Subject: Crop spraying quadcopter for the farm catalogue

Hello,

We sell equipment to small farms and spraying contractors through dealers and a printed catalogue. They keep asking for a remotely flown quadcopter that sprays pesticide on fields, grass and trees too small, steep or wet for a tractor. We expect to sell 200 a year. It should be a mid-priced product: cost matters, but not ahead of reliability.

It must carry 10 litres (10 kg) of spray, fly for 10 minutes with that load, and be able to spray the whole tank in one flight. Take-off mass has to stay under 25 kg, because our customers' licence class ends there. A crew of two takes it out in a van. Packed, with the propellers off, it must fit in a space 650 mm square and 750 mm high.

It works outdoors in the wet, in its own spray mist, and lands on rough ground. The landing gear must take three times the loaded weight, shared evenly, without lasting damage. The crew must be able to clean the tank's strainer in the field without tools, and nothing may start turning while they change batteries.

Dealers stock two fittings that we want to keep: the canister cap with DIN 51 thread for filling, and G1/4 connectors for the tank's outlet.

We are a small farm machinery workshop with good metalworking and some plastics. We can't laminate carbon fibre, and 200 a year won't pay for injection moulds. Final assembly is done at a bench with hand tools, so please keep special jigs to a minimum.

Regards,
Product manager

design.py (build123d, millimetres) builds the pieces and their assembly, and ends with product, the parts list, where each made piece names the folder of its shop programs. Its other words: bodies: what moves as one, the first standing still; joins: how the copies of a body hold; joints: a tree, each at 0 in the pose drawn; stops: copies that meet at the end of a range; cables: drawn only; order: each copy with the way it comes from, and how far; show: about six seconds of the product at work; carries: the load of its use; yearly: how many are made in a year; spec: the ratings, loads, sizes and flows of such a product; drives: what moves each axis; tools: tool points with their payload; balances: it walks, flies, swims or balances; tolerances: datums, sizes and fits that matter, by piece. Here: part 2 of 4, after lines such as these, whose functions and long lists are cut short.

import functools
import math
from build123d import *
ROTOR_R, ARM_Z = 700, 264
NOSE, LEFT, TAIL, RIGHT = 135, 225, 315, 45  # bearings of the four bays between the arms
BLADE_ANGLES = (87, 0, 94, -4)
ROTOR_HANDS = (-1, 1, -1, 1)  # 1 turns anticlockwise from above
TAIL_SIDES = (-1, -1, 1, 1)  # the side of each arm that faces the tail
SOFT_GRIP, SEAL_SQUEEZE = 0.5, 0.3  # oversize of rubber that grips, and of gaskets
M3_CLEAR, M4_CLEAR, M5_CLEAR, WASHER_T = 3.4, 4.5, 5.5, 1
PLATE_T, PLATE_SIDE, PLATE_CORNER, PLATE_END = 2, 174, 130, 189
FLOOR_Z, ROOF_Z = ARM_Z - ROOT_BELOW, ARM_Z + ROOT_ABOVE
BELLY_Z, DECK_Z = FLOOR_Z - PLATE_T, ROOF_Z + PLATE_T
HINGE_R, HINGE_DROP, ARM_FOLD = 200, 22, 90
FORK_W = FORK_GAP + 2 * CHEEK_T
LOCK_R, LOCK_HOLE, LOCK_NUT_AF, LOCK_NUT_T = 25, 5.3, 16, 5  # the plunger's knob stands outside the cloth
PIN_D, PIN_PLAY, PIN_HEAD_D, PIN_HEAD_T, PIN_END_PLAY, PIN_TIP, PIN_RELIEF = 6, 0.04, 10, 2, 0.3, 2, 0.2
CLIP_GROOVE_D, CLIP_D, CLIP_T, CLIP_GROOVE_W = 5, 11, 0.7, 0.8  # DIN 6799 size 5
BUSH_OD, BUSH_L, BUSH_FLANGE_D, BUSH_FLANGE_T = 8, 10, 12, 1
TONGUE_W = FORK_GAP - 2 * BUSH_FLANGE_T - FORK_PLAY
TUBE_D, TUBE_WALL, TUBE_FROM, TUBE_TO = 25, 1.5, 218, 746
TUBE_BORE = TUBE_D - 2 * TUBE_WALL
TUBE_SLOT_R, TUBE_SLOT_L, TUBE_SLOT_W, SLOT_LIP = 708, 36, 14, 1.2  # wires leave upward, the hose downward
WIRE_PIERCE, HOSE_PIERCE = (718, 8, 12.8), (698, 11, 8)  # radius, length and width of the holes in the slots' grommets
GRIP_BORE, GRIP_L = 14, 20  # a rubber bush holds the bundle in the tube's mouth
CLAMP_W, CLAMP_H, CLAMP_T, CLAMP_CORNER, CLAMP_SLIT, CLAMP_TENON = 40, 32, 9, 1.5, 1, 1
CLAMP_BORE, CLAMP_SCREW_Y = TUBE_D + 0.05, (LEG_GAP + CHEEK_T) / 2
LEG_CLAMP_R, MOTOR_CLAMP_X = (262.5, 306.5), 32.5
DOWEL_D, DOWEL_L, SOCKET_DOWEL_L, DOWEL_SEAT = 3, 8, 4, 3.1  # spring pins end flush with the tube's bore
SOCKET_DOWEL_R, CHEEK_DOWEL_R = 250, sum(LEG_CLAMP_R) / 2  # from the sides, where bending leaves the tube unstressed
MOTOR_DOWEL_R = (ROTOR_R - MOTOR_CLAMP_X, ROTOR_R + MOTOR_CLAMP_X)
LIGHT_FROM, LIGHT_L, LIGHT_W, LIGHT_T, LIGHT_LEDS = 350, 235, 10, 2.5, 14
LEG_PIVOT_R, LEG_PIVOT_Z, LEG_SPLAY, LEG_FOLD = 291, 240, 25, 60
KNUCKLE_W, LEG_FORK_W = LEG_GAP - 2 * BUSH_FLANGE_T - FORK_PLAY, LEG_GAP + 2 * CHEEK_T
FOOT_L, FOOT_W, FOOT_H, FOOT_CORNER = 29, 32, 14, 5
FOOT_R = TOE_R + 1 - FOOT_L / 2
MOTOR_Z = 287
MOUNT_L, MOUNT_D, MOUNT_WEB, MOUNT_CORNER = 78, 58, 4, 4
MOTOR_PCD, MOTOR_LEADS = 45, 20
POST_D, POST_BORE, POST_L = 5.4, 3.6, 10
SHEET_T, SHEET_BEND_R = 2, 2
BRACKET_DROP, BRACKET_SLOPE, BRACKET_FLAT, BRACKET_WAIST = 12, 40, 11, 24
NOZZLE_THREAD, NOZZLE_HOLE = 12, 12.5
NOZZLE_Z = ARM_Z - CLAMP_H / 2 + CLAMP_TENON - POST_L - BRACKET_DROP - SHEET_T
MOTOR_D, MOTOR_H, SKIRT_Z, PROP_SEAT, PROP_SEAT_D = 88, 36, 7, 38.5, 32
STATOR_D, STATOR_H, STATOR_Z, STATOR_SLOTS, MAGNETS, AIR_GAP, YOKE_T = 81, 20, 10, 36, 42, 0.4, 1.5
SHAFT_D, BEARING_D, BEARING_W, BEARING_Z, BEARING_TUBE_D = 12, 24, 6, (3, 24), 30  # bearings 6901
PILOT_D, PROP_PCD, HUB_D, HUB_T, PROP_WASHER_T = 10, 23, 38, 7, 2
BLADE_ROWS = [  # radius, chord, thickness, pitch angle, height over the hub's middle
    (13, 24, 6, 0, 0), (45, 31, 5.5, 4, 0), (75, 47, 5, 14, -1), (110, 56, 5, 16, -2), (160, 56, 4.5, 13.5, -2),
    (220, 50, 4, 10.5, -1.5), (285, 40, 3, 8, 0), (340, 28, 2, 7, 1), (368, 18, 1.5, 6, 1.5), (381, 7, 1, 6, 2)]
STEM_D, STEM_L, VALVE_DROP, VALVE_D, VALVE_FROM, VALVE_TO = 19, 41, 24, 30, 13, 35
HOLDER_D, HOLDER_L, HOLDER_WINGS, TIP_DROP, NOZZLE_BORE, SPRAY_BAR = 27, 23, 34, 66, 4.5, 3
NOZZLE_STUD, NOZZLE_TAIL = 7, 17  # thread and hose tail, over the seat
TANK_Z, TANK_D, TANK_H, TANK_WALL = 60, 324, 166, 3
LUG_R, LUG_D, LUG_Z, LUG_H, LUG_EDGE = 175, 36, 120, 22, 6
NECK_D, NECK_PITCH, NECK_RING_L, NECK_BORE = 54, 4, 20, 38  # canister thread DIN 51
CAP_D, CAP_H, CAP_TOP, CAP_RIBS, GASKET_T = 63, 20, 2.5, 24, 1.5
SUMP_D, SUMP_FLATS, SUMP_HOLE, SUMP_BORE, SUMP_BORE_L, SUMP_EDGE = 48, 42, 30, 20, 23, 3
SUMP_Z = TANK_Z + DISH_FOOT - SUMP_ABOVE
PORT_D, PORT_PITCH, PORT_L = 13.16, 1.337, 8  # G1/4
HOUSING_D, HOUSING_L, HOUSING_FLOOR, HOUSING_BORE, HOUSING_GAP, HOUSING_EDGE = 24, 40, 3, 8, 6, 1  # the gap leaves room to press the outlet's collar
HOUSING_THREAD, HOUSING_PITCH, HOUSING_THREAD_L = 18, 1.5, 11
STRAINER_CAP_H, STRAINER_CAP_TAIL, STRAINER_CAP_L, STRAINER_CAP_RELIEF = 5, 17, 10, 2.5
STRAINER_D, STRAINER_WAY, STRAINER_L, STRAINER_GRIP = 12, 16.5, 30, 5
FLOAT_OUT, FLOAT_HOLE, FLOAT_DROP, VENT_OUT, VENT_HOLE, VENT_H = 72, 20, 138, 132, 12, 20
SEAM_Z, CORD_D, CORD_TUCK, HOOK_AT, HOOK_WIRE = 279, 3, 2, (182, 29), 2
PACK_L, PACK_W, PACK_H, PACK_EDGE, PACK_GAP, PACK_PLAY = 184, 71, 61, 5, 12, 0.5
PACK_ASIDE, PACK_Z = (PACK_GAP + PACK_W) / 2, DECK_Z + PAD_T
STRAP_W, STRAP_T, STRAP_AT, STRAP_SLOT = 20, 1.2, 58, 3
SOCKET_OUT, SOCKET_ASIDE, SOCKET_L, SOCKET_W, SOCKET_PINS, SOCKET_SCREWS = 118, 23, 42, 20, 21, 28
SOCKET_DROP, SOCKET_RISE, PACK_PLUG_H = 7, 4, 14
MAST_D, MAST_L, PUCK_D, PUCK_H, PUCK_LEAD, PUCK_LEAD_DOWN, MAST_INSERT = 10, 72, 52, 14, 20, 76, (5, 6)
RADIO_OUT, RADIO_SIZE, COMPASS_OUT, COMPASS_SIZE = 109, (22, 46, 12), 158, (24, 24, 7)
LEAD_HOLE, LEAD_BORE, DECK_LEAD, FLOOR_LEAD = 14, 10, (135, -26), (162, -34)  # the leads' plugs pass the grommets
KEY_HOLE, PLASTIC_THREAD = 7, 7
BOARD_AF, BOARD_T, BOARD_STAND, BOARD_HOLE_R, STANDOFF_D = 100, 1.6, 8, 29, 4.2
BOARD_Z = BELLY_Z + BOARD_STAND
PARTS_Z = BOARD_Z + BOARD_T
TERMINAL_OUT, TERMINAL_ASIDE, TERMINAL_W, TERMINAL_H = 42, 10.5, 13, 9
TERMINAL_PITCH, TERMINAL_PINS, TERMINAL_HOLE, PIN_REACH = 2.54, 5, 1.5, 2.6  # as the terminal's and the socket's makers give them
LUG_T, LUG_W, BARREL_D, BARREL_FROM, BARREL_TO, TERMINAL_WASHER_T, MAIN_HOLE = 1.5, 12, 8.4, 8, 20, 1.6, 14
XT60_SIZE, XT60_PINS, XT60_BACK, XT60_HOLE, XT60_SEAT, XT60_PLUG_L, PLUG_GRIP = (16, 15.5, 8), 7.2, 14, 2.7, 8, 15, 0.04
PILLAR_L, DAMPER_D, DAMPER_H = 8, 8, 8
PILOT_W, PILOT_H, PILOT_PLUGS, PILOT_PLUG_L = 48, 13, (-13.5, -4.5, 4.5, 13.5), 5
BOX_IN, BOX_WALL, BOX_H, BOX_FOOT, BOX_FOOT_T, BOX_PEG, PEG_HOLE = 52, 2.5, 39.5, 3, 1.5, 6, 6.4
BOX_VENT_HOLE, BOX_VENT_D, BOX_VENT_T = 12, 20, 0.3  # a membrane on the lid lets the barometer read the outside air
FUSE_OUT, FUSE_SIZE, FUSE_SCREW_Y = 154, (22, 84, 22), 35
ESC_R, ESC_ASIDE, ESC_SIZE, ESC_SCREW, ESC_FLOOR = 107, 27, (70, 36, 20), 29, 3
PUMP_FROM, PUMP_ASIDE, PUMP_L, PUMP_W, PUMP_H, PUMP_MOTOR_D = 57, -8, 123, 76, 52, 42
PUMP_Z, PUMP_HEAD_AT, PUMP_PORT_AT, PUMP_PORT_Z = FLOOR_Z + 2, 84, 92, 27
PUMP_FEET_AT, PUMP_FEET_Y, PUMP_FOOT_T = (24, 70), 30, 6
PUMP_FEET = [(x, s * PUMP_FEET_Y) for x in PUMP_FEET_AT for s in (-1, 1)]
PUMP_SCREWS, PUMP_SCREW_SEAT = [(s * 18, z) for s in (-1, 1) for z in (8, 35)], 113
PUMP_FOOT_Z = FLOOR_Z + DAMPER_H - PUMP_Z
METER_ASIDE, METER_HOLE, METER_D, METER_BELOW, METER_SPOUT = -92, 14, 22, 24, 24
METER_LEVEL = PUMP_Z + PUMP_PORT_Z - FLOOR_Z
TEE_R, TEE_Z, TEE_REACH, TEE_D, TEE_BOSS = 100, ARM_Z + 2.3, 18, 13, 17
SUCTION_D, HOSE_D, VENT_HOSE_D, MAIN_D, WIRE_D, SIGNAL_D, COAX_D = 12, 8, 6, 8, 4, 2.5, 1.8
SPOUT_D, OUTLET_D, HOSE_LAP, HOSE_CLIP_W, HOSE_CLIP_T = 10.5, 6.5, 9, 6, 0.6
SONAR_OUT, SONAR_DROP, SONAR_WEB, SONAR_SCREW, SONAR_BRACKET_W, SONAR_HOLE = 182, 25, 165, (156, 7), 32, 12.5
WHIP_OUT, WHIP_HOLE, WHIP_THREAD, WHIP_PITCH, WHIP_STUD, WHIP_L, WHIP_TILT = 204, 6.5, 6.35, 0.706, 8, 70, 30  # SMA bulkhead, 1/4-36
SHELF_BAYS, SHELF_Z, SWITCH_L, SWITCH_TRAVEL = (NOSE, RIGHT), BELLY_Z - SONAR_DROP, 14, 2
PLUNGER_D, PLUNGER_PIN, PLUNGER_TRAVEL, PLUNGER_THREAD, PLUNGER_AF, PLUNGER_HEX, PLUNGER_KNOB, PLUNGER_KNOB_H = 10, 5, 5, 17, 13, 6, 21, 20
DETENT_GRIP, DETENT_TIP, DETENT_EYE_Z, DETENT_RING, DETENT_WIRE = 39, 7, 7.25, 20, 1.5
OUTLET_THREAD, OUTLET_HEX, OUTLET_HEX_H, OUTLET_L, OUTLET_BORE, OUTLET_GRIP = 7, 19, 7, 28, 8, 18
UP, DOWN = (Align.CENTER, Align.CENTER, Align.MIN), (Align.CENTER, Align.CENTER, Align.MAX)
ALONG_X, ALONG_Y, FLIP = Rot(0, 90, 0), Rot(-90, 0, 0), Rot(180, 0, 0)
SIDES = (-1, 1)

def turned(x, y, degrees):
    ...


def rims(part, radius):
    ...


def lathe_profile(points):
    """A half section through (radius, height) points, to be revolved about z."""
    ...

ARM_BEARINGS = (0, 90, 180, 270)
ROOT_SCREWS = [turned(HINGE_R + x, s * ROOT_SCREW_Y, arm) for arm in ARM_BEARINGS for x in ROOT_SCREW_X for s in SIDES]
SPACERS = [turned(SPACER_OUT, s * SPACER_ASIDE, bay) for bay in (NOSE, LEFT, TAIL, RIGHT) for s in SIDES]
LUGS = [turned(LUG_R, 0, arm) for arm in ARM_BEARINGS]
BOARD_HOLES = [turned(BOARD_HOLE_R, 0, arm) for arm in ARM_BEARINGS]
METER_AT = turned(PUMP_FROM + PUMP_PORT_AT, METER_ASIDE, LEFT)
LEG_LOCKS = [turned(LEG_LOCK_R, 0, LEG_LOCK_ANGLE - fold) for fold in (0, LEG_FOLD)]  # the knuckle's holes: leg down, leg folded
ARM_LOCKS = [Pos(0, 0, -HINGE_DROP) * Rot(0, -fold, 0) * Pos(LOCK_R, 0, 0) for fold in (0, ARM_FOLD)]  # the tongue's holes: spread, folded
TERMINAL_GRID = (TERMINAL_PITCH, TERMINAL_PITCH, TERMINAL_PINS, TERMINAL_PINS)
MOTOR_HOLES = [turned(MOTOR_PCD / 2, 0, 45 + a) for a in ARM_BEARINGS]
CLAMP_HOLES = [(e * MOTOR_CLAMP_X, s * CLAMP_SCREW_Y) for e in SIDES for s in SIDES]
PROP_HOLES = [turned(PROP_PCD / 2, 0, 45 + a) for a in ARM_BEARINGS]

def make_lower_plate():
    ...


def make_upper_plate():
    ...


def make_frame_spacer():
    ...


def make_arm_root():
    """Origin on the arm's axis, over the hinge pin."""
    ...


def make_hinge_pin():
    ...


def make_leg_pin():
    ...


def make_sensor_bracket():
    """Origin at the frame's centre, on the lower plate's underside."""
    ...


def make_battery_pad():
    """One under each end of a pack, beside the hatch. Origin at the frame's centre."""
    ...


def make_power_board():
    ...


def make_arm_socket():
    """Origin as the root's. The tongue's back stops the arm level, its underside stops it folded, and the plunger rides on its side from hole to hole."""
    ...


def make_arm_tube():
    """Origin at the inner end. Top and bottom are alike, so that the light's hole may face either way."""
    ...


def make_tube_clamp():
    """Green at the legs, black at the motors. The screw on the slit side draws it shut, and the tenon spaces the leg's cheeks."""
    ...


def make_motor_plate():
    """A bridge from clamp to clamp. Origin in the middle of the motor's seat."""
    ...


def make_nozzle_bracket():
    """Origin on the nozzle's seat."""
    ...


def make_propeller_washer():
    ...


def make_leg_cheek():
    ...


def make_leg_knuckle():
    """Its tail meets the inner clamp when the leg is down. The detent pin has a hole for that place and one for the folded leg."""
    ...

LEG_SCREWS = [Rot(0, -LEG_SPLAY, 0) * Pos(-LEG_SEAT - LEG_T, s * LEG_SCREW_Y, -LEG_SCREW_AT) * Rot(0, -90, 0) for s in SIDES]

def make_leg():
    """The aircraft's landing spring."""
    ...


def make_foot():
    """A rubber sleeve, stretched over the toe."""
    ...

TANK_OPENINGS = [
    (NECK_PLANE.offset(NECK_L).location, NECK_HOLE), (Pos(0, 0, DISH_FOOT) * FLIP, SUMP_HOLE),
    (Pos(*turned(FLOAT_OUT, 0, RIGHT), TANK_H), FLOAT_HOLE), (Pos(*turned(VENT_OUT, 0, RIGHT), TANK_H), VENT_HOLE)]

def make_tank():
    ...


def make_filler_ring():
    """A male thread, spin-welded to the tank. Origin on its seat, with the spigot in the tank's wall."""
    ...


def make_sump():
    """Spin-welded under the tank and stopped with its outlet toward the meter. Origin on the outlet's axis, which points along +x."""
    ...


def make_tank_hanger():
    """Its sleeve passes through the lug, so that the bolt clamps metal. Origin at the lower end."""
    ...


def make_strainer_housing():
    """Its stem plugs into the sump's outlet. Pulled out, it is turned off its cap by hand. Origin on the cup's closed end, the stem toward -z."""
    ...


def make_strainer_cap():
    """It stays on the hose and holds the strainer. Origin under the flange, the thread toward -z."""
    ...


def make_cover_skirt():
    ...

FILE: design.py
# Bought: rotor motor, with its origin on the seat, and propeller

def make_motor_base():
    with BuildPart() as base:
        revolve(lathe_profile([(BEARING_D / 2, 0), (MOUNT_D / 2, 0), (STATOR_D / 2 - 1, SKIRT_Z - 1), (STATOR_D / 2 - 1, SKIRT_Z - 0.5),
                               (BEARING_TUBE_D / 2, SKIRT_Z - 0.5), (BEARING_TUBE_D / 2, BEARING_Z[1] + BEARING_W), (BEARING_D / 2, BEARING_Z[1] + BEARING_W)]))
        with BuildSketch(Plane.XY.offset(BEARING_Z[0] + BEARING_W)):  # shoulder between the bearings
            Circle(BEARING_D / 2)
            Circle(BEARING_D / 2 - 1.5, mode=Mode.SUBTRACT)
        extrude(amount=BEARING_Z[1] - BEARING_Z[0] - BEARING_W)
        with BuildSketch():
            with PolarLocations(MOUNT_D / 2 + 4.5, 18):  # vents
                Rectangle(7, 6)
            with Locations((MOTOR_LEADS, 0)):  # the leads' way
                Rectangle(8, 13)
            with Locations(*MOTOR_HOLES):
                Circle(2)
        extrude(amount=SKIRT_Z, mode=Mode.SUBTRACT)
    return base.part


def make_motor_stator():
    with BuildPart() as stator:
        with BuildSketch(Plane.XY.offset(STATOR_Z)):
            Circle(STATOR_D / 2 - 12)
            with PolarLocations(STATOR_D / 2 - 7.1, STATOR_SLOTS):
                Rectangle(14, 2.4)
            Circle(BEARING_TUBE_D / 2, mode=Mode.SUBTRACT)
        extrude(amount=STATOR_H)
    return stator.part


def make_motor_windings():
    with BuildPart() as windings:
        with BuildSketch(Plane.XY.offset(SKIRT_Z - 0.5)):
            Circle(STATOR_D / 2 - 1.5)
            Circle(BEARING_TUBE_D / 2, mode=Mode.SUBTRACT)
        extrude(amount=STATOR_Z - SKIRT_Z + 0.5)
        with BuildSketch(Plane.XY.offset(STATOR_Z)):  # the coils between the teeth
            with PolarLocations(STATOR_D / 2 - 6.5, STATOR_SLOTS, 180 / STATOR_SLOTS):
                Rectangle(10, 2.4)
        extrude(amount=STATOR_H + 2)
    return windings.part


def make_motor_bell():
    shaft, seat, rim, yoke = SHAFT_D / 2, PROP_SEAT_D / 2, MOTOR_D / 2, MOTOR_D / 2 - YOKE_T
    shoulder, lid, top = BEARING_Z[1] + BEARING_W, MOTOR_H - 3, PROP_SEAT + HUB_T + 1.5
    with BuildPart() as bell:
        revolve(lathe_profile([
            (0, 1), (shaft, 1), (shaft, shoulder), (shaft + 1.5, shoulder), (shaft + 1.5, lid - 2), (seat, lid - 2), (seat, lid), (yoke, lid), (yoke, SKIRT_Z),
            (rim, SKIRT_Z), (rim, lid - 1), (rim - 0.6, lid - 0.5), (rim, lid), (rim, MOTOR_H - 1), (rim - 1, MOTOR_H), (seat + 1, MOTOR_H), (seat, PROP_SEAT),
            (PILOT_D / 2, PROP_SEAT), (PILOT_D / 2, top - 0.5), (PILOT_D / 2 - 0.5, top), (0, top)]))
        with BuildSketch(Plane.XY.offset(BEARING_Z[0] - 1)):  # circlip
            Circle(SHAFT_D / 2 + 1.8)
        extrude(amount=1)
        with BuildSketch(Plane.XY.offset(lid)):  # cooling windows
            with PolarLocations(29, 6):
                RectangleRounded(17, 18, 5)
        extrude(amount=4, mode=Mode.SUBTRACT)
        with Locations(*[(x, y, PROP_SEAT) for x, y in PROP_HOLES]):
            Hole(1.5, 6.5)
    return bell.part


def make_motor_magnets():
    with BuildPart() as magnets:
        with BuildSketch(Plane.XY.offset(STATOR_Z)):
            Circle(MOTOR_D / 2 - YOKE_T)
            Circle(STATOR_D / 2 + AIR_GAP, mode=Mode.SUBTRACT)
            with PolarLocations(STATOR_D / 2 + AIR_GAP, MAGNETS):
                Rectangle(2.4, 1, mode=Mode.SUBTRACT)
        extrude(amount=STATOR_H)
    return magnets.part


def ring(outside, inside, height):
    with BuildPart() as part:
        Cylinder(outside / 2, height, align=UP)
        Hole(inside / 2)
    return part.part


def make_bearing_outer_ring():
    return ring(BEARING_D, SHAFT_D + 4, BEARING_W)


def make_bearing_inner_ring():
    return ring(SHAFT_D + 3.8, SHAFT_D, BEARING_W)


def propeller(hand):
    """Two twisted blades along x. With hand 1 it lifts when it turns anticlockwise."""
    foil = [(-0.55, 0), (-0.2, 0.33), (0.15, 0.5), (0.39, 0.3), (0.45, 0), (0.39, -0.25), (0.15, -0.5), (-0.2, -0.3)]
    with BuildPart() as blade:
        for radius, chord, thickness, angle, height in BLADE_ROWS:
            points = [turned(u * chord, v * thickness, angle) for u, v in foil + foil[:1]]
            with BuildSketch(Plane.YZ.offset(radius)):
                with BuildLine():
                    Spline(*[(hand * u, v + height + HUB_T / 2) for u, v in points])
                make_face()
        loft()
    with BuildPart() as prop:
        Cylinder(HUB_D / 2, HUB_T, align=UP)
        with PolarLocations(0, 2):
            add(blade.part)
        Hole(PILOT_D / 2 + 0.03)
        with Locations(*PROP_HOLES):
            Hole(M3_CLEAR / 2)
    return prop.part


def make_propeller_ccw():
    return propeller(1)


def make_propeller_cw():
    return propeller(-1)


# Bought: anti-drip nozzle, with its origin on the bracket's underside

VALVE = Pos(0, 0, -VALVE_DROP) * Rot(90, 0, 0)


def make_nozzle_body():
    barb = OUTLET_D / 2
    with BuildPart() as body:
        revolve(lathe_profile([(0, NOZZLE_TAIL), (barb - 0.5, NOZZLE_TAIL), (barb + 0.3, NOZZLE_TAIL - 2), (barb, NOZZLE_TAIL - 2), (barb, NOZZLE_STUD),
                               (NOZZLE_THREAD / 2, NOZZLE_STUD), (NOZZLE_THREAD / 2, 0), (STEM_D / 2 + 1, 0), (STEM_D / 2 + 1, -4), (STEM_D / 2, -6),
                               (STEM_D / 2, 6 - STEM_L), (STEM_D / 2 - 1, 4 - STEM_L), (STEM_D / 2 - 1, -STEM_L - 12), (0, -STEM_L - 12)]))
        with Locations(VALVE):
            Cylinder(9, VALVE_FROM + 10, align=UP)
        with Locations(Pos(0, 0, -7) * Rot(0, -90, 0)):  # bleed screw
            Cylinder(3.5, 18, align=UP)
            with Locations((0, 0, 16)):
                Cylinder(5.5, 9, align=UP)
        Hole(NOZZLE_BORE / 2)
        with Locations(Pos(0, 0, -STEM_L - 12) * FLIP):
            Hole(5, 18)
        with Locations(VALVE * Pos(0, 0, VALVE_FROM + 10)):
            CounterBoreHole(2, 7, 3, VALVE_FROM + 10)
    return body.part


def make_nozzle_valve_cap():
    length = VALVE_TO - VALVE_FROM
    with BuildPart() as cap:
        with Locations(VALVE * Pos(0, 0, VALVE_FROM)):
            Cylinder(VALVE_D / 2, length, align=UP)
            chamfer(cap.edges().filter_by(GeomType.CIRCLE), 6.5, 5)
            with PolarLocations(VALVE_D / 2 + 1, 10):  # grip
                Cylinder(2, length, align=UP, mode=Mode.SUBTRACT)
            Cylinder(9, 11, align=UP, mode=Mode.SUBTRACT)
            Cylinder(4.5, length - 2, align=UP, mode=Mode.SUBTRACT)
    return cap.part


def make_nozzle_diaphragm():
    with BuildPart() as diaphragm:
        with Locations(VALVE * Pos(0, 0, VALVE_FROM + 10)):
            Cylinder(9, 1, align=UP)
            Cylinder(4, VALVE_TO - VALVE_FROM - 12, align=UP)  # its sprung plunger
    return diaphragm.part


def make_nozzle_holder():
    r, top, bottom = HOLDER_D / 2, -STEM_L, -STEM_L - HOLDER_L
    with BuildPart() as holder:
        revolve(lathe_profile([(0, top), (r - 1, top), (r, top - 1), (r, top - 10), (r - 3, top - 17), (7, bottom), (0, bottom)]))
        with BuildSketch(Plane.XZ) as wings:
            with Locations((0, bottom)):
                Trapezoid(HOLDER_WINGS, HOLDER_L - 4, 76, align=(Align.CENTER, Align.MIN))
            fillet(wings.vertices(), 1.5)
        extrude(amount=2, both=True)
        with Locations((0, 0, top)):
            CounterBoreHole(5, STEM_D / 2 - 1, 15)
    return holder.part


def make_nozzle_tip():
    top = -STEM_L - 13
    with BuildPart() as tip:
        revolve(lathe_profile([(0, top), (7.5, top), (7.5, top - 2), (5, top - 2), (5, 1.5 - TIP_DROP), (3.5, -TIP_DROP), (0, -TIP_DROP)]))
        with Locations((0, 0, top)):
            CounterBoreHole(0.5, NOZZLE_BORE / 2, TIP_DROP + top - 3)
        with Locations((0, 0, -TIP_DROP)):  # the fan's slit
            Box(1.2, 12, 4, mode=Mode.SUBTRACT)
    return tip.part


def make_nozzle_strainer():
    seat = -STEM_L - 12
    with BuildPart() as strainer:
        revolve(lathe_profile([(3, seat - 1), (8.5, seat - 1), (8.5, seat), (4, seat), (4, seat + 15), (3, seat + 15)]))
    return strainer.part


def hexagon_nut(thread, flats, height):
    with BuildPart() as nut:
        with BuildSketch():
            RegularPolygon(flats / 2, 6, major_radius=False)
            Circle(thread / 2, mode=Mode.SUBTRACT)
        extrude(amount=height)
    return nut.part


def make_panel_nut():
    return hexagon_nut(NOZZLE_THREAD, 15, 4)


# Bought: the tank's fittings

def make_filler_cap():
    """Origin on the neck's end."""
    top = GASKET_T + CAP_TOP
    with BuildPart() as cap:
        with Locations((0, 0, top)):
            Cylinder(CAP_D / 2, CAP_H, align=DOWN)
        fillet(cap.edges().group_by(Axis.Z)[-1], 2.5)
        with Locations((0, 0, top - CAP_H + 3)):
            with PolarLocations(CAP_D / 2 + 0.9, CAP_RIBS):
                Cylinder(1.7, CAP_H, align=UP, mode=Mode.SUBTRACT)
        with Locations((0, 0, GASKET_T)):
            Cylinder(NECK_D / 2, CAP_H, align=DOWN, mode=Mode.SUBTRACT)
        with Locations((0, 0, top)):
            Hole(CAP_D / 2 - 8, 0.6)
    return cap.part


def make_filler_gasket():
    return ring(NECK_D - 1, NECK_BORE, GASKET_T + SEAL_SQUEEZE)


def make_suction_strainer():
    """A thimble with mesh on its sides and its end. Its rim sticks in the cap. Origin on the rim."""
    with BuildPart() as strainer:
        Cylinder((STRAINER_D + SOFT_GRIP) / 2, STRAINER_GRIP, align=UP)
        Cylinder(STRAINER_D / 2, STRAINER_L, align=UP)
        Hole(STRAINER_D / 2 - 1.2)
        with Locations((0, 0, (STRAINER_GRIP + STRAINER_L) / 2)), PolarLocations(STRAINER_D / 2, 4):  # the mesh's windows
            Box(6, 5.6, STRAINER_L - STRAINER_GRIP - 4, mode=Mode.SUBTRACT)
    return strainer.part


def make_sump_outlet():
    """It shuts when its hose is pulled, and a loose hose pushed into it drains the tank. Origin on its seat, the thread toward -z."""
    with BuildPart() as outlet:
        with BuildSketch():
            RegularPolygon(OUTLET_HEX / 2, 6, major_radius=False)
        extrude(amount=OUTLET_HEX_H)
        Cylinder(PORT_D / 2, OUTLET_THREAD, align=DOWN)
        Cylinder(OUTLET_HEX / 2 - 0.3, OUTLET_L, align=UP)
        chamfer(outlet.edges().group_by(Axis.Z)[-1], 1)
        with Locations((0, 0, OUTLET_L)):
            CounterBoreHole(OUTLET_BORE / 2, SUCTION_D / 2, OUTLET_GRIP)
    return outlet.part


def grommet(hole, bore, panel):
    """Origin on the panel's outer face."""
    lip = 2.5 if hole > 10 else 1.5
    with BuildPart() as part:
        revolve(lathe_profile([(bore / 2, 2), (hole / 2 + lip, 2), (hole / 2 + lip, 0), (hole / 2, 0), (hole / 2, -panel),
                               (hole / 2 + 0.8, -panel), (hole / 2 - 0.3, -panel - 2), (bore / 2, -panel - 2)]))
    return part.part


def make_float_switch():
    with BuildPart() as switch:
        revolve(lathe_profile([(0, 14), (4, 14), (4, 8), (10, 8), (10, 2), (8, 2), (8, -8), (3.5, -10), (3.5, 24 - FLOAT_DROP),
                               (7.3, 23 - FLOAT_DROP), (7.3, 4 - FLOAT_DROP), (3.5, 3 - FLOAT_DROP), (3.5, -FLOAT_DROP), (0, -FLOAT_DROP)]))
    return switch.part


def make_tank_vent():
    """Air passes both ways, and a floating ball shuts it against slosh."""
    with BuildPart() as vent:
        revolve(lathe_profile([(1.5, VENT_H), (2.2, VENT_H), (2.2, 12), (6, 12), (7, 10), (7, 2), (4.3, 2), (4.3, -7), (3.8, -8), (1.5, -8)]))
    return vent.part


# Bought: pump, meter and tees. The pump's origin is under the motor's end, its head toward +x.

PUMP_AXIS = Pos(0, 0, PUMP_MOTOR_D / 2) * ALONG_X
PUMP_PORTS = Pos(PUMP_PORT_AT, 0, PUMP_PORT_Z) * ALONG_Y


def make_pump_case():
    with BuildPart() as case:
        with Locations(PUMP_AXIS):
            Cylinder(PUMP_MOTOR_D / 2 - 0.5, PUMP_HEAD_AT - 26, align=UP)
        with BuildSketch(Plane.YZ.offset(PUMP_HEAD_AT - 26)):  # crank case
            RectangleRounded(PUMP_H - 4, PUMP_MOTOR_D, 8, align=(Align.CENTER, Align.MIN))
        extrude(amount=26)
        with BuildSketch(Plane.XY.offset(PUMP_FOOT_Z)):
            with Locations(*[(x, 0) for x in PUMP_FEET_AT]):
                SlotCenterToCenter(2 * PUMP_FEET_Y, 11, rotation=90)
        extrude(amount=PUMP_FOOT_T)
        with Locations(*PUMP_FEET):
            Hole(M3_CLEAR / 2)
        with Locations(*[Pos(PUMP_HEAD_AT, y, z) * ALONG_X for y, z in PUMP_SCREWS]):
            Hole(1.5, 8)
        with Locations(PUMP_AXIS):
            with Locations((0, 0, 8)):
                Cylinder(4.05, PUMP_HEAD_AT - 12, align=UP, mode=Mode.SUBTRACT)
            with Locations((0, 0, 14)):
                Cylinder(11, 34, align=UP, mode=Mode.SUBTRACT)
            with Locations((0, 0, PUMP_HEAD_AT - 22)):
                Cylinder(14, 14, align=UP, mode=Mode.SUBTRACT)
            with Locations((-11, 0, PUMP_HEAD_AT - 10)):  # the rod's way to the diaphragm
                Cylinder(4, 10, align=UP, mode=Mode.SUBTRACT)
    return case.part


def make_pump_rotor():
    with BuildPart() as rotor:
        with Locations(PUMP_AXIS):
            with Locations((0, 0, 8.2)):
                Cylinder(4, PUMP_HEAD_AT - 12.4, align=UP)
            with Locations((0, 0, 14.2)):
                Cylinder(10.5, 33.6, align=UP)
            with Locations((2, 0, PUMP_HEAD_AT - 20)):  # eccentric
                Cylinder(10, 10, align=UP)
    return rotor.part


def make_pump_head():
    with BuildPart() as head:
        with BuildSketch(Plane.YZ.offset(PUMP_HEAD_AT)):
            RectangleRounded(PUMP_H, PUMP_H, 12, align=(Align.CENTER, Align.MIN))
        extrude(amount=PUMP_L - PUMP_HEAD_AT)
        chamfer(head.faces().sort_by(Axis.X)[-1].edges(), 8)
        with Locations(PUMP_PORTS):
            Cylinder(SPOUT_D / 2, PUMP_W / 2, align=DOWN)  # inlet
            Cylinder(OUTLET_D / 2, PUMP_W / 2, align=UP)  # outlet
            Cylinder(4, PUMP_W / 2, align=DOWN, mode=Mode.SUBTRACT)
            Cylinder(2.4, PUMP_W / 2, align=UP, mode=Mode.SUBTRACT)
        with Locations(Pos(PUMP_HEAD_AT + 3, 0, PUMP_PORT_Z) * ALONG_X):  # chamber before the diaphragm
            Cylinder(17, 18, align=UP, mode=Mode.SUBTRACT)
        with Locations(*[Pos(PUMP_L, y, z) * ALONG_X for y, z in PUMP_SCREWS]):
            CounterBoreHole(M3_CLEAR / 2, 3, PUMP_L - PUMP_SCREW_SEAT)
    return head.part


def make_flow_meter():
    """Origin on the lower plate. The inlet points down, the outlet along +y."""
    with BuildPart() as meter:
        revolve(lathe_profile([(0, METER_LEVEL + 9), (METER_D / 2 - 2, METER_LEVEL + 9), (METER_D / 2, METER_LEVEL + 7), (METER_D / 2, 0), (METER_HOLE / 2, 0),
                               (METER_HOLE / 2, -10), (SPOUT_D / 2, -12), (SPOUT_D / 2, -METER_BELOW), (0, -METER_BELOW)]))
        with Locations(Pos(0, 0, METER_LEVEL) * ALONG_Y):
            Cylinder(SPOUT_D / 2, METER_SPOUT, align=UP)
            Cylinder(3.9, METER_SPOUT, align=UP, mode=Mode.SUBTRACT)
        with Locations(Pos(0, 0, -METER_BELOW) * FLIP):
            Hole(4, METER_BELOW + METER_LEVEL + 5)
    return meter.part


def make_meter_nut():
    return hexagon_nut(METER_HOLE, 17, 6)


def hose_union(runs):
    """Push-in union with a branch along +x, hung from the upper plate by its boss."""
    with BuildPart() as union:
        Cylinder(TEE_D / 2 + 0.5, TEE_D + 0.4)
        with Locations((TEE_BOSS, 0, ROOF_Z - TEE_Z)):
            Cylinder(3.5, PLASTIC_THREAD + 1, align=DOWN)
        ports = [Rot(0, 0, a) * Pos(TEE_REACH, 0, 0) * ALONG_X for a in (0, *runs)]
        with Locations(*ports):
            Cylinder(TEE_D / 2, TEE_REACH - 4, align=DOWN)
            CounterBoreHole(2.75, HOSE_D / 2 + 0.1, 11, TEE_REACH - 1)
        Cylinder(3.5, 6, mode=Mode.SUBTRACT)
        with Locations((TEE_BOSS, 0, ROOF_Z - TEE_Z)):
            Hole(1.5, PLASTIC_THREAD)
    return union.part


def make_hose_tee():
    return hose_union((90, -90))


def make_hose_elbow():
    return hose_union((-90,))


# Bought: electrics

def rounded_box(length, width, height, corner, edge=0):
    with BuildPart() as box:
        with BuildSketch():
            RectangleRounded(length, width, corner)
        extrude(amount=height)
        if edge:
            fillet(box.faces().sort_by(Axis.Z)[-1].edges(), edge)
    return box.part


def make_battery():
    return rounded_box(PACK_L, PACK_W, PACK_H, PACK_EDGE + 2, PACK_EDGE)


def make_hem_cord():
    """Elastic cord in one skirt's hem, tucked under the lower plate's rim. It hooks into the plate beside each arm; unhooked, the cover lifts off."""
    radius, centre = PLATE_CORNER - CORD_TUCK, (PLATE_SIDE - PLATE_CORNER) * math.sqrt(2)
    start = math.degrees(math.asin(HOOK_AT[1] / radius))
    with BuildPart() as cord:
        with BuildLine() as path:
            first, last = CenterArc((centre, 0), radius, start, 45 - start), CenterArc((0, centre), radius, 45, 45 - start)
            Line(first @ 1, last @ 0)
        with BuildSketch(Plane(first @ 0, z_dir=first % 0)):
            Circle(CORD_D / 2)
        sweep(path=path.wire())
        for bearing, side in ((0, 1), (90, -1)):  # hooks
            with Locations(Rot(0, 0, bearing) * Pos(HOOK_AT[0], side * HOOK_AT[1])):
                with Locations((-HOOK_WIRE, 0)):
                    Box(PLATE_END - HOOK_AT[0] + HOOK_WIRE, HOOK_WIRE + 1, HOOK_WIRE, align=(Align.MIN, Align.CENTER, Align.CENTER))
                Cylinder(HOOK_WIRE / 2, CORD_D + 2 * PLATE_T, align=UP)
    return cord.part


def make_battery_strap():
    """Round both packs and under the upper plate. Origin on the plate's underside."""
    width, height = 2 * PACK_W + PACK_GAP, PACK_Z + PACK_H - ROOF_Z
    with BuildPart() as strap:
        for grow, mode in ((STRAP_T, Mode.ADD), (0, Mode.SUBTRACT)):
            with BuildSketch(Plane.YZ) as loop:
                with Locations((0, height / 2)):
                    Rectangle(width + 2 * grow, height + 2 * grow)
                fillet(loop.vertices().group_by(Axis.Y)[-1], PACK_EDGE + grow)
                fillet(loop.vertices().group_by(Axis.Y)[0], 0.5 + grow)
            extrude(amount=STRAP_W / 2, both=True, mode=mode)
    return strap.part


SOCKET_POLES, SOCKET_EARS = [(0, s * SOCKET_PINS / 2) for s in SIDES], [(s * SOCKET_SCREWS / 2, 0) for s in SIDES]


def make_battery_socket():
    """Origin on the upper plate's underside."""
    with BuildPart() as socket:
        with Locations((0, 0, -SOCKET_DROP)):
            add(rounded_box(SOCKET_W, SOCKET_L, SOCKET_DROP + PLATE_T + SOCKET_RISE, 2))
        with BuildSketch():
            SlotCenterToCenter(SOCKET_SCREWS, 7)
        extrude(amount=-SOCKET_DROP)
        with Locations(*SOCKET_EARS):
            Hole(1.5)
        with Locations((0, 0, PLATE_T + SOCKET_RISE)), Locations(*SOCKET_POLES):
            Hole(6, 11)
    return socket.part


def make_main_fuse():
    """In its holder, with the lid toward +x and the leads from -x."""
    depth, width, height = FUSE_SIZE
    with BuildPart() as holder:
        add(rounded_box(depth, width, height, 3, 1))
        with Locations((depth / 2, 0, height / 2)):
            Box(4, width - 16, height - 4)
        with Locations(*[Pos(0, s * FUSE_SCREW_Y) * FLIP for s in SIDES]):
            Hole(1.5, PLASTIC_THREAD)
    return holder.part


def make_battery_plug():
    with BuildPart() as plug:
        add(rounded_box(SOCKET_W, SOCKET_L, PACK_PLUG_H, 2, 1))
        with Locations(*SOCKET_POLES):
            Cylinder(6, 10, align=DOWN)
    return plug.part


def make_speed_controller():
    length, width, height = ESC_SIZE
    with BuildPart() as case:
        add(rounded_box(length, width, height, 3))
        with Locations((0, 0, height)), GridLocations(0, 5, 1, 6):  # fins
            Box(length - 8, 2.5, 4, align=DOWN, mode=Mode.SUBTRACT)
        with Locations(*[(s * ESC_SCREW, 0, height) for s in SIDES]):
            CounterBoreHole(M3_CLEAR / 2, 3.25, height - ESC_FLOOR)
    return case.part


def make_board_socket():
    """XT60, lying. Origin on the board's edge."""
    length, width, height = XT60_SIZE
    with BuildPart() as socket:
        Box(length, width, height, align=(Align.MAX, Align.CENTER, Align.MIN))
        with Locations((0, 0, 1)):
            Box(XT60_SEAT, width - 2, height - 2, align=(Align.MAX, Align.CENTER, Align.MIN), mode=Mode.SUBTRACT)
        with Locations((-XT60_BACK, 0)), GridLocations(0, XT60_PINS, 1, 2):
            Cylinder(XT60_HOLE / 2 - 0.15, PIN_REACH, align=DOWN)
    return socket.part


def make_controller_plug():
    _, width, height = XT60_SIZE
    with BuildPart() as plug:
        Box(XT60_PLUG_L, width, height, align=(Align.MIN, Align.CENTER, Align.MIN))
        with Locations((0, 0, 1)):
            Box(XT60_SEAT, width - 2 + PLUG_GRIP, height - 2, align=(Align.MAX, Align.CENTER, Align.MIN))
    return plug.part


def make_power_terminal():
    with BuildPart() as terminal:
        Box(TERMINAL_W, TERMINAL_W, TERMINAL_H, align=UP)
        with GridLocations(*TERMINAL_GRID):
            Cylinder((TERMINAL_HOLE + PLUG_GRIP) / 2, PIN_REACH, align=DOWN)
        with Locations((0, 0, TERMINAL_H)):
            Hole(3, TERMINAL_H - 1)
    return terminal.part


def make_cable_lug():
    with BuildPart() as lug:
        with BuildSketch():
            with Locations((BARREL_FROM / 4, 0)):
                SlotCenterToCenter(BARREL_FROM / 2, LUG_W)
        extrude(amount=LUG_T)
        with Locations(Pos(BARREL_FROM, 0, BARREL_D / 2) * ALONG_X):
            Cylinder(BARREL_D / 2 - 0.1, BARREL_TO - BARREL_FROM, align=UP)
        Hole(3.2)
    return lug.part


def make_flight_controller():
    with BuildPart() as case:
        add(rounded_box(PILOT_W, PILOT_W, PILOT_H, 3, 1))
        with PolarLocations(PILOT_W / 2, 4), Locations(*[(0, y, PILOT_H / 2) for y in PILOT_PLUGS]):  # keyed plugs
            Box(2 * PILOT_PLUG_L, 8, 5)
    return case.part


def make_box_vent():
    """It passes air, and keeps out spray and dust."""
    with BuildPart() as vent:
        Cylinder(BOX_VENT_D / 2, BOX_VENT_T, align=UP)
    return vent.part


def make_damper():
    with BuildPart() as damper:
        revolve(lathe_profile([(0, -5), (1.5, -5), (1.5, 0), (DAMPER_D / 2, 0), (DAMPER_D / 2, 1), (DAMPER_D / 2 - 0.8, DAMPER_H / 2), (DAMPER_D / 2, DAMPER_H - 1),
                               (DAMPER_D / 2, DAMPER_H), (1.5, DAMPER_H), (1.5, DAMPER_H - 5.5), (0, DAMPER_H - 5.5)]))
    return damper.part


def make_board_pillar():
    with BuildPart() as pillar:
        with BuildSketch():
            RegularPolygon(5.5 / 2, 6, major_radius=False)
        extrude(amount=PILLAR_L)
        Cylinder(1.5, 6, align=DOWN)
        with Locations((0, 0, PILLAR_L)):
            Hole(1.5, 6)
    return pillar.part


def make_satellite_antenna():
    r = PUCK_D / 2
    with BuildPart() as puck:
        revolve(lathe_profile([(0, -7), (2, -7), (2, 0), (r - 1, 0), (r, 1), (r, PUCK_H - 6), (r - 6, PUCK_H - 2.5), (8, PUCK_H), (0, PUCK_H)]))
    return puck.part


def make_radio_receiver():
    return rounded_box(*RADIO_SIZE, 3, 1)


def make_compass():
    return rounded_box(*COMPASS_SIZE, 3, 1)


def make_radio_aerial():
    """Origin under the bracket's shelf. The whip hangs outward, clear of plates and tank."""
    with BuildPart() as aerial:
        Cylinder(WHIP_THREAD / 2, WHIP_STUD, align=UP)
        Cylinder(4.5, 12, align=DOWN)
        with Locations(Pos(0, 0, -9) * Rot(0, 180 - WHIP_TILT, 0)):
            Cone(3, 2, WHIP_L, align=UP)
    return aerial.part


def make_switch_body():
    """Origin under the bracket's shelf."""
    with BuildPart() as body:
        revolve(lathe_profile([(0, SWITCH_L), (NOZZLE_THREAD / 2, SWITCH_L), (NOZZLE_THREAD / 2, 0), (8.5, 0), (8.5, -2), (7, -5), (4.6, -5),
                               (4.6, SWITCH_TRAVEL + 1), (0, SWITCH_TRAVEL + 1)]))
    return body.part


def make_switch_button():
    with BuildPart() as button:
        revolve(lathe_profile([(0, 1), (4.55, 1), (4.55, -7), (3.5, -8), (0, -8)]))
    return button.part


def make_ultrasonic_sensor():
    """Origin under the bracket's shelf."""
    with BuildPart() as sensor:
        revolve(lathe_profile([(0, 12), (4, 12), (4, 7), (NOZZLE_THREAD / 2, 7), (NOZZLE_THREAD / 2, 0), (11, 0), (11, -14), (14, -24), (12.5, -24), (7, -12), (0, -12)]))
    return sensor.part


def light_side(depth):
    """The light's section, on the tube's +y side."""
    with BuildSketch(Plane.YZ) as section:
        Circle(TUBE_D / 2 + depth)
        Rectangle(TUBE_D, LIGHT_W, align=(Align.MIN, Align.CENTER), mode=Mode.INTERSECT)
        Circle(TUBE_D / 2, mode=Mode.SUBTRACT)
    return section.sketch


def make_light_strip():
    with BuildPart() as strip:
        extrude(light_side(LIGHT_T - 0.5), LIGHT_L)
        with Locations((LIGHT_L / 2, TUBE_D / 2 + LIGHT_T, 0)), GridLocations(LIGHT_L / LIGHT_LEDS, 0, LIGHT_LEDS, 1):
            Box(5, 1.5, 5, align=(Align.CENTER, Align.MAX, Align.CENTER))
    return strip.part


# Bought: locks, bushes and fasteners

def make_tube_plug():
    r, crest = TUBE_D / 2, TUBE_D / 2 - TUBE_WALL + SOFT_GRIP / 2
    root, hollow = crest - 1.4, crest - 3
    with BuildPart() as plug:
        ribs = [p for z in (-3, -6, -9) for p in ((root, z + 1), (crest, z + 1), (crest, z), (root, z))]
        revolve(lathe_profile([(0, 4), (r - 1.5, 4), (r, 2.5), (r, 0), (root, 0), *ribs, (root, -13), (hollow, -13), (hollow, 0), (0, 0)]))
    return plug.part


def slot_grommet(radius, length, width):
    """A blind oval grommet, bent to the top of the tube and pierced. Origin on the tube's axis, in the middle of the slot."""
    with BuildPart() as part:
        for inside, outside, lip in ((TUBE_BORE / 2 - SLOT_LIP / 2, TUBE_BORE / 2, SLOT_LIP / 2), (TUBE_BORE / 2, TUBE_D / 2, 0), (TUBE_D / 2, TUBE_D / 2 + SLOT_LIP, SLOT_LIP)):
            with BuildPart():
                with BuildSketch():
                    SlotOverall(TUBE_SLOT_L + 2 * lip, TUBE_SLOT_W + 2 * lip)
                extrude(amount=TUBE_D)
                with Locations(ALONG_X):
                    Cylinder(outside, 2 * TUBE_SLOT_L, mode=Mode.INTERSECT)
                    Cylinder(inside, 2 * TUBE_SLOT_L, mode=Mode.SUBTRACT)
        with BuildSketch(), Locations((radius - TUBE_SLOT_R, 0)):
            RectangleRounded(length, width, min(length, width) / 2 - 1)
        extrude(amount=TUBE_D, mode=Mode.SUBTRACT)
    return part.part


def make_bush():
    with BuildPart() as bush:
        Cylinder(BUSH_OD / 2, BUSH_L - BUSH_FLANGE_T, align=DOWN)
        chamfer(bush.edges().group_by(Axis.Z)[0], 0.3)
        Cylinder(BUSH_FLANGE_D / 2, BUSH_FLANGE_T, align=UP)
        Hole(PIN_D / 2)
    return bush.part


def make_pin_clip():
    with BuildPart() as clip:
        with BuildSketch():
            Circle(CLIP_D / 2)
            Circle(CLIP_GROOVE_D / 2, mode=Mode.SUBTRACT)
            Rectangle(CLIP_D, 0.82 * CLIP_GROOVE_D, align=(Align.MIN, Align.CENTER), mode=Mode.SUBTRACT)
        extrude(amount=CLIP_T)
    return clip.part


def make_plunger_body():
    with BuildPart() as body:
        Cylinder(PLUNGER_D / 2, PLUNGER_THREAD, align=DOWN)
        chamfer(body.edges().group_by(Axis.Z)[0], 0.6)
        with BuildSketch():
            RegularPolygon(PLUNGER_AF / 2, 6, major_radius=False)
        extrude(amount=PLUNGER_HEX)
        Hole(PLUNGER_PIN / 2 + 0.03)
    return body.part


def make_plunger_pin():
    low, r, tip = PLUNGER_HEX + 0.3, PLUNGER_KNOB / 2, -PLUNGER_THREAD - PLUNGER_TRAVEL
    with BuildPart() as plunger:
        revolve(lathe_profile([(0, tip), (PLUNGER_PIN / 2 - 0.3, tip), (PLUNGER_PIN / 2, tip + 0.3), (PLUNGER_PIN / 2, low), (0.62 * r, low), (0.62 * r, low + 5),
                               (r, low + 10), (r, low + 13), (0.6 * r, low + PLUNGER_KNOB_H - 1), (0, low + PLUNGER_KNOB_H)]))
    return plunger.part


def make_detent_pin():
    with BuildPart() as pin:
        Cylinder(PIN_D / 2, DETENT_GRIP + DETENT_TIP, align=DOWN)
        chamfer(pin.edges().group_by(Axis.Z)[0], 0.9)
        Cylinder(5, 2, align=UP)
        Box(3.5, 5, 10, align=UP)
        with Locations(Pos(0, 0, DETENT_EYE_Z) * ALONG_X):
            Hole(1.25)
        with Locations((0, PIN_D / 2 - 1.17, -DETENT_GRIP - 1.25)):
            Sphere(1.25)
    return pin.part


def make_detent_ring():
    """It hangs toward +y from the pin's eye."""
    middle = (DETENT_RING - DETENT_WIRE) / 2
    with BuildPart() as pull:
        with Locations((0, middle, DETENT_EYE_Z)):
            Torus(middle, DETENT_WIRE / 2)
    return pull.part


def socket_screw(d, length, head, key):
    """head: its half section, from the seat up."""
    with BuildPart() as screw:
        revolve(lathe_profile([(0, -length), (0.38 * d, -length), (d / 2, 0.12 * d - length), (d / 2, 0), *head, (0, head[-1][1])]))
        with BuildSketch(Plane.XY.offset(head[-1][1])):
            RegularPolygon(key / 2, 6, major_radius=False)
        extrude(amount=-0.55 * head[-1][1], mode=Mode.SUBTRACT)
    return screw.part


def cap_screw(d, length):
    across, key = {3: (5.5, 2.5), 5: (8.5, 4)}[d]  # ISO 4762
    return socket_screw(d, length, [(across / 2, 0), (across / 2, 0.9 * d), (0.45 * across, d)], key)


def button_screw(d, length):
    r, high, key = min(0.95 * d, 5.25), 0.55 * d, {3: 2, 4: 2.5, 6: 4}[d]  # ISO 7380
    return socket_screw(d, length, [(r, 0), (r, 0.15 * high), (0.9 * r, 0.4 * high), (0.7 * r, 0.75 * high), (0.42 * r, high)], key)

def make_clinch_nut():
    with BuildPart() as nut:
        Cylinder(3.15, 1.5, align=UP)
        Cylinder(STANDOFF_D / 2, 0.9, align=DOWN)
        Hole(1.5)
    return nut.part


def heat_set_insert(thread, d, length):
    with BuildPart() as insert:
        Cylinder(d / 2, length, align=DOWN)
        Hole(thread / 2)
    return insert.part


def spring_pin(length):
    with BuildPart() as pin:
        Cylinder(DOWEL_D / 2, length)
        Hole(DOWEL_D / 2 - 0.6)
        chamfer(rims(pin, DOWEL_D / 2), 0.2)
        Box(0.36, DOWEL_D, 2 * length, align=(Align.CENTER, Align.MIN, Align.CENTER), mode=Mode.SUBTRACT)
    return pin.part


def hose_clip(hose, barb):
    with BuildPart() as clip:
        Cylinder(hose / 2 + HOSE_CLIP_T, HOSE_CLIP_W)
        Box(hose / 2 + 2.5, 3.5, HOSE_CLIP_W, align=(Align.MIN, Align.CENTER, Align.CENTER))
        Hole(barb / 2)
    return clip.part


# Places. Those of an arm are given for the arm that points along +x.

ARMS = range(4)
HINGE, PIVOT = Pos(HINGE_R, 0, ARM_Z), Pos(LEG_PIVOT_R, 0, LEG_PIVOT_Z)
PIN_AXES = (HINGE * Pos(0, 0, -HINGE_DROP) * ALONG_Y, PIVOT * ALONG_Y)
LOCK_AXIS = HINGE * ARM_LOCKS[0] * Rot(90, 0, 0)
PLUNGER_SEAT = TONGUE_W / 2 + 0.5 + PLUNGER_THREAD
MOTOR, NOZZLE = Pos(ROTOR_R, 0, MOTOR_Z), Pos(ROTOR_R, 0, NOZZLE_Z)
TANK = Pos(0, 0, TANK_Z)
NECK, _, FLOAT, VENT = (TANK * place for place, _ in TANK_OPENINGS)
NECK_END = NECK * Pos(0, 0, NECK_RING_L)
METER_BEARING = math.degrees(math.atan2(METER_AT[1], METER_AT[0]))
METER, SUMP = Pos(*METER_AT, FLOOR_Z) * Rot(0, 0, LEFT), Pos(0, 0, SUMP_Z) * Rot(0, 0, METER_BEARING)
OUTLET = SUMP * Pos(SUMP_FLATS / 2, 0, 0) * ALONG_X
HOUSING = OUTLET * Pos(0, 0, OUTLET_L + HOUSING_GAP)
STRAINER_CAP = HOUSING * Pos(0, 0, HOUSING_L + GASKET_T)
PUMP = Rot(0, 0, LEFT) * Pos(PUMP_FROM, PUMP_ASIDE, PUMP_Z)
SUCTION_CLIPS = [METER * Pos(0, 0, HOSE_LAP / 2 - METER_BELOW), METER * Pos(0, METER_SPOUT - HOSE_LAP / 2, METER_LEVEL) * ALONG_Y,
                 PUMP * PUMP_PORTS * Pos(0, 0, (HOSE_LAP - PUMP_W) / 2), STRAINER_CAP * Pos(0, 0, STRAINER_CAP_TAIL - HOSE_LAP / 2)]
SONAR, SWITCH = (Rot(0, 0, bay) * Pos(SONAR_OUT, 0, SHELF_Z) for bay in SHELF_BAYS)
AERIALS = [Rot(0, 0, bay) * Pos(WHIP_OUT, 0, SHELF_Z) for bay in SHELF_BAYS]
SOCKETS = [Rot(0, 0, TAIL) * Pos(SOCKET_OUT, s * SOCKET_ASIDE, ROOF_Z) for s in SIDES]
TERMINALS = [Rot(0, 0, TAIL) * Pos(TERMINAL_OUT, s * TERMINAL_ASIDE, PARTS_Z) for s in SIDES]
PACKS = [Rot(0, 0, TAIL) * Pos(0, s * PACK_ASIDE, 0) for s in SIDES]
PADS = [Rot(0, 0, bay) * turn for bay in (TAIL, NOSE) for turn in (Pos(0, 0, DECK_Z), Pos(0, 0, PACK_Z) * FLIP)]
BOARD_EDGE, UNION = Pos(BOARD_AF / 2, 0, PARTS_Z), Pos(TEE_R, 0, TEE_Z)
TEE_ARMS, ELBOW_ARM = (3, 0, 1), 2  # in the order in which the liquid reaches them


def on_arms(piece, *places, arms=ARMS):
    """A copy at each place on each arm. A place that differs from arm to arm is a list of four."""
    return [Rot(0, 0, ARM_BEARINGS[k]) * (place[k] if isinstance(place, list) else place) * piece for k in arms for place in places]


def at_holes(piece, holes, z, turn=Rot()):
    return [Pos(x, y, z) * turn * piece for x, y in holes]


def on_rotor(place):
    return [MOTOR * Rot(0, 0, BLADE_ANGLES[k] - ARM_BEARINGS[k]) * place for k in ARMS]


def toward_tail(radius):
    return [Pos(radius, 0, ARM_Z) * Rot(90 - 90 * side, 0, 0) for side in TAIL_SIDES]


def from_both_sides(radius, length):
    """Places of two pins of that length which end flush with the tube's bore."""
    return [Pos(radius, s * (TUBE_BORE + length) / 2, ARM_Z) * Rot(-90 * s, 0, 0) for s in SIDES]


DETENTS = [PIVOT * Pos(LEG_LOCKS[0][0], 0, LEG_LOCKS[0][1]) * Rot(0, 0, 90 + 90 * side) * ALONG_Y * Pos(0, 0, LEG_FORK_W / 2) for side in TAIL_SIDES]

if __name__ == "__main__":
    screw_m3x6, screw_m3x8, screw_m4x10, terminal_screw, pump_screw = button_screw(3, 6), button_screw(3, 8), button_screw(4, 10), button_screw(6, 10), cap_screw(3, 35)
    clamp, skirt, panel_nut, damper, terminal_washer = make_tube_clamp(), make_cover_skirt(), make_panel_nut(), make_damper(), ring(12, 6.4, TERMINAL_WASHER_T)
    plug, socket, terminal, lug, clinch_nut = make_battery_plug(), make_battery_socket(), make_power_terminal(), make_cable_lug(), make_clinch_nut()
    pad, pack, strap, suction_clip, delivery_clip = make_battery_pad(), make_battery(), make_battery_strap(), hose_clip(SUCTION_D, SPOUT_D), hose_clip(HOSE_D, OUTLET_D)
    bracket, aerial, aerial_nut = make_sensor_bracket(), make_radio_aerial(), hexagon_nut(WHIP_THREAD, 8, 2.5)
    lead_grommet, main_grommet = grommet(LEAD_HOLE, LEAD_BORE, PLATE_T), grommet(MAIN_HOLE, MAIN_D, BOX_WALL)
    assembly = Compound(children=[
        Pos(0, 0, BELLY_Z) * make_lower_plate(),  # Lower plate-1
        Pos(0, 0, ROOF_Z) * make_upper_plate(),  # Upper plate-1
        *at_holes(make_frame_spacer(), SPACERS, FLOOR_Z),  # Frame spacer
        *on_arms(make_arm_root(), HINGE),  # Arm root
        *at_holes(screw_m4x10, ROOT_SCREWS + SPACERS, BELLY_Z, FLIP),  # Frame screw, thread lock
        *at_holes(screw_m4x10, ROOT_SCREWS + SPACERS, DECK_Z),  # Frame screw, thread lock

        *on_arms(make_hinge_pin(), PIN_AXES[0] * Pos(0, 0, FORK_W / 2)),  # Hinge pin
        *on_arms(make_leg_pin(), PIN_AXES[1] * Pos(0, 0, LEG_FORK_W / 2)),  # Leg pin
        *on_arms(make_pin_clip(), *[axis * Pos(0, 0, -width / 2 - PIN_END_PLAY - (CLIP_GROOVE_W + CLIP_T) / 2) * Rot(0, 0, -90) for axis, width in zip(PIN_AXES, (FORK_W, LEG_FORK_W))]),  # Pin clip
        *on_arms(make_bush(), *[axis * turn * Pos(0, 0, width / 2) for axis, width in zip(PIN_AXES, (TONGUE_W, KNUCKLE_W)) for turn in (Rot(), FLIP)]),  # Hinge bush
        *on_arms(make_plunger_body(), LOCK_AXIS * Pos(0, 0, PLUNGER_SEAT)),  # Index plunger body
        *on_arms(make_plunger_pin(), LOCK_AXIS * Pos(0, 0, PLUNGER_SEAT)),  # Index plunger pin
        *on_arms(hexagon_nut(PLUNGER_D, LOCK_NUT_AF, LOCK_NUT_T), LOCK_AXIS * Pos(0, 0, FORK_W / 2)),  # Plunger nut
        *on_arms(make_arm_socket(), HINGE),  # Arm socket
        *on_arms(ring(TUBE_BORE + SOFT_GRIP, GRIP_BORE, GRIP_L), Pos(TUBE_FROM, 0, ARM_Z) * ALONG_X),  # Cable bush
        *on_arms(make_arm_tube(), toward_tail(TUBE_FROM)),  # Arm tube
        *on_arms(slot_grommet(*WIRE_PIERCE), Pos(TUBE_SLOT_R, 0, ARM_Z)),  # Wire grommet
        *on_arms(slot_grommet(*HOSE_PIERCE), Pos(TUBE_SLOT_R, 0, ARM_Z) * FLIP),  # Hose grommet
        *on_arms(make_tube_plug(), Pos(TUBE_TO, 0, ARM_Z) * ALONG_X),  # Tube plug
        *on_arms(make_light_strip(), toward_tail(LIGHT_FROM)),  # LED light strip
        *on_arms(spring_pin(SOCKET_DOWEL_L), *from_both_sides(SOCKET_DOWEL_R, SOCKET_DOWEL_L)),  # Socket pin
        *on_arms(spring_pin(DOWEL_L), *from_both_sides(CHEEK_DOWEL_R, DOWEL_L), *[Pos(r, 0, ARM_Z + (TUBE_BORE + DOWEL_L) / 2) for r in MOTOR_DOWEL_R]),  # Spring pin

        *on_arms(clamp, *[Pos(r, 0, ARM_Z) for r in LEG_CLAMP_R]),  # Leg clamp
        *on_arms(make_leg_cheek(), *[PIVOT * Pos(0, s * CLAMP_SCREW_Y, 0) for s in SIDES]),  # Leg cheek
        *on_arms(cap_screw(3, 40), *[Pos(r, s * CLAMP_SCREW_Y, ARM_Z + CLAMP_H / 2) for r in LEG_CLAMP_R for s in SIDES]),  # Leg clamp screw, thread lock
        *on_arms(make_leg_knuckle(), PIVOT),  # Leg knuckle
        *on_arms(make_leg(), PIVOT),  # Leg
        *on_arms(button_screw(4, 12), *[PIVOT * place for place in LEG_SCREWS]),  # Leg screw, thread lock
        *on_arms(make_foot(), Pos(FOOT_R, 0, FOOT_H / 2)),  # Foot
        *on_arms(make_detent_pin(), DETENTS),  # Detent pin
        *on_arms(make_detent_ring(), DETENTS),  # Detent ring

        *on_arms(clamp, *[Pos(ROTOR_R + s * MOTOR_CLAMP_X, 0, ARM_Z) for s in SIDES]),  # Motor clamp
        *on_arms(make_motor_plate(), MOTOR),  # Motor plate
        *on_arms(screw_m4x10, *[MOTOR * Pos(x, y, -MOUNT_WEB) * FLIP for x, y in MOTOR_HOLES]),  # Motor screw, thread lock
        *on_arms(ring(POST_D, POST_BORE, SHEET_T + POST_L), *[NOZZLE * Pos(x, y, BRACKET_DROP) for x, y in CLAMP_HOLES]),  # Bracket spacer
        *on_arms(make_nozzle_bracket(), NOZZLE),  # Nozzle bracket
        *on_arms(cap_screw(3, 50), *[NOZZLE * Pos(x, y, BRACKET_DROP) * FLIP for x, y in CLAMP_HOLES]),  # Motor clamp screw, thread lock
        *on_arms(make_motor_base(), MOTOR),  # Motor base
        *on_arms(make_motor_stator(), MOTOR),  # Motor stator
        *on_arms(make_motor_windings(), MOTOR),  # Motor windings
        *on_arms(make_bearing_outer_ring(), *[MOTOR * Pos(0, 0, z) for z in BEARING_Z]),  # Motor bearing outer ring
        *on_arms(make_bearing_inner_ring(), *[MOTOR * Pos(0, 0, z) for z in BEARING_Z]),  # Motor bearing inner ring
        *on_arms(make_motor_bell(), on_rotor(Pos())),  # Motor bell
        *on_arms(make_motor_magnets(), on_rotor(Pos())),  # Motor magnets
        *on_arms(make_propeller_cw(), on_rotor(Pos(0, 0, PROP_SEAT)), arms=[k for k in ARMS if ROTOR_HANDS[k] < 0]),  # Propeller CW
        *on_arms(make_propeller_ccw(), on_rotor(Pos(0, 0, PROP_SEAT)), arms=[k for k in ARMS if ROTOR_HANDS[k] > 0]),  # Propeller CCW
        *on_arms(make_propeller_washer(), on_rotor(Pos(0, 0, PROP_SEAT + HUB_T))),  # Hub washer
        *on_arms(button_screw(3, 14), *[on_rotor(Pos(x, y, PROP_SEAT + HUB_T + PROP_WASHER_T)) for x, y in PROP_HOLES]),  # Hub screw, thread lock

        *on_arms(make_nozzle_body(), NOZZLE),  # Nozzle body
        *on_arms(make_nozzle_valve_cap(), NOZZLE),  # Nozzle valve cap
        *on_arms(make_nozzle_diaphragm(), NOZZLE),  # Nozzle diaphragm
        *on_arms(make_nozzle_strainer(), NOZZLE),  # Nozzle strainer
        *on_arms(make_nozzle_tip(), NOZZLE),  # Nozzle tip
        *on_arms(make_nozzle_holder(), NOZZLE),  # Nozzle tip holder
        *on_arms(panel_nut, NOZZLE * Pos(0, 0, SHEET_T)),  # Panel nut

        TANK * make_tank(),  # Tank-1
        NECK * make_filler_ring(),  # Filler ring-1
        SUMP * make_sump(),  # Sump-1
        *at_holes(make_tank_hanger(), LUGS, TANK_Z + LUG_Z),  # Tank hanger
        *at_holes(ring(15, 5.3, WASHER_T), LUGS, TANK_Z + LUG_Z - WASHER_T),  # Tank washer
        *at_holes(cap_screw(5, 65), LUGS, TANK_Z + LUG_Z - WASHER_T, FLIP),  # Tank bolt, thread lock
        NECK_END * make_filler_cap(),  # Filler cap-1
        NECK_END * Pos(0, 0, -SEAL_SQUEEZE) * make_filler_gasket(),  # Filler gasket-1
        HOUSING * make_strainer_housing(),  # Strainer housing-1
        STRAINER_CAP * make_strainer_cap(),  # Strainer cap-1
        STRAINER_CAP * FLIP * ring(HOUSING_D, HOUSING_THREAD - 1, GASKET_T + SEAL_SQUEEZE),  # Strainer gasket-1
        STRAINER_CAP * Pos(0, 0, STRAINER_GRIP - STRAINER_CAP_L) * FLIP * make_suction_strainer(),  # Suction strainer-1
        OUTLET * make_sump_outlet(),  # Sump outlet-1
        FLOAT * grommet(FLOAT_HOLE, 15, TANK_WALL),  # Float grommet-1
        FLOAT * make_float_switch(),  # Float switch-1
        VENT * grommet(VENT_HOLE, 8, TANK_WALL),  # Vent grommet-1
        VENT * make_tank_vent(),  # Tank vent-1
        METER * make_flow_meter(),  # Flow meter-1
        METER * Pos(0, 0, -PLATE_T) * FLIP * make_meter_nut(),  # Meter nut-1
        PUMP * make_pump_case(),  # Pump motor-1
        PUMP * make_pump_rotor(),  # Pump rotor-1
        PUMP * make_pump_head(),  # Pump head-1
        *[PUMP * Pos(PUMP_SCREW_SEAT, y, z) * ALONG_X * pump_screw for y, z in PUMP_SCREWS],  # Pump head screw, thread lock
        *[place * suction_clip for place in SUCTION_CLIPS],  # Suction hose clip
        PUMP * PUMP_PORTS * Pos(0, 0, PUMP_W / 2 - HOSE_LAP / 2) * delivery_clip,  # Delivery hose clip
        *on_arms(delivery_clip, NOZZLE * Pos(0, 0, NOZZLE_STUD + HOSE_LAP / 2)),  # Delivery hose clip
        *on_arms(make_hose_tee(), UNION, arms=TEE_ARMS),  # Hose tee
        *on_arms(make_hose_elbow(), UNION, arms=[ELBOW_ARM]),  # Hose elbow

        *at_holes(ring(STANDOFF_D, 3, BOARD_STAND), BOARD_HOLES, BELLY_Z),  # Board standoff
        Pos(0, 0, BOARD_Z) * make_power_board(),  # Power board-1
        *on_arms(make_board_socket(), BOARD_EDGE),  # Board socket
        *on_arms(make_controller_plug(), BOARD_EDGE),  # Controller plug
        *[place * terminal for place in TERMINALS],  # Power terminal
        *[place * Pos(0, 0, TERMINAL_H) * lug for place in TERMINALS],  # Cable lug
        *[place * Pos(0, 0, TERMINAL_H + LUG_T) * terminal_washer for place in TERMINALS],  # Terminal washer
        *[place * Pos(0, 0, TERMINAL_H + LUG_T + TERMINAL_WASHER_T) * terminal_screw for place in TERMINALS],  # Terminal screw, thread lock
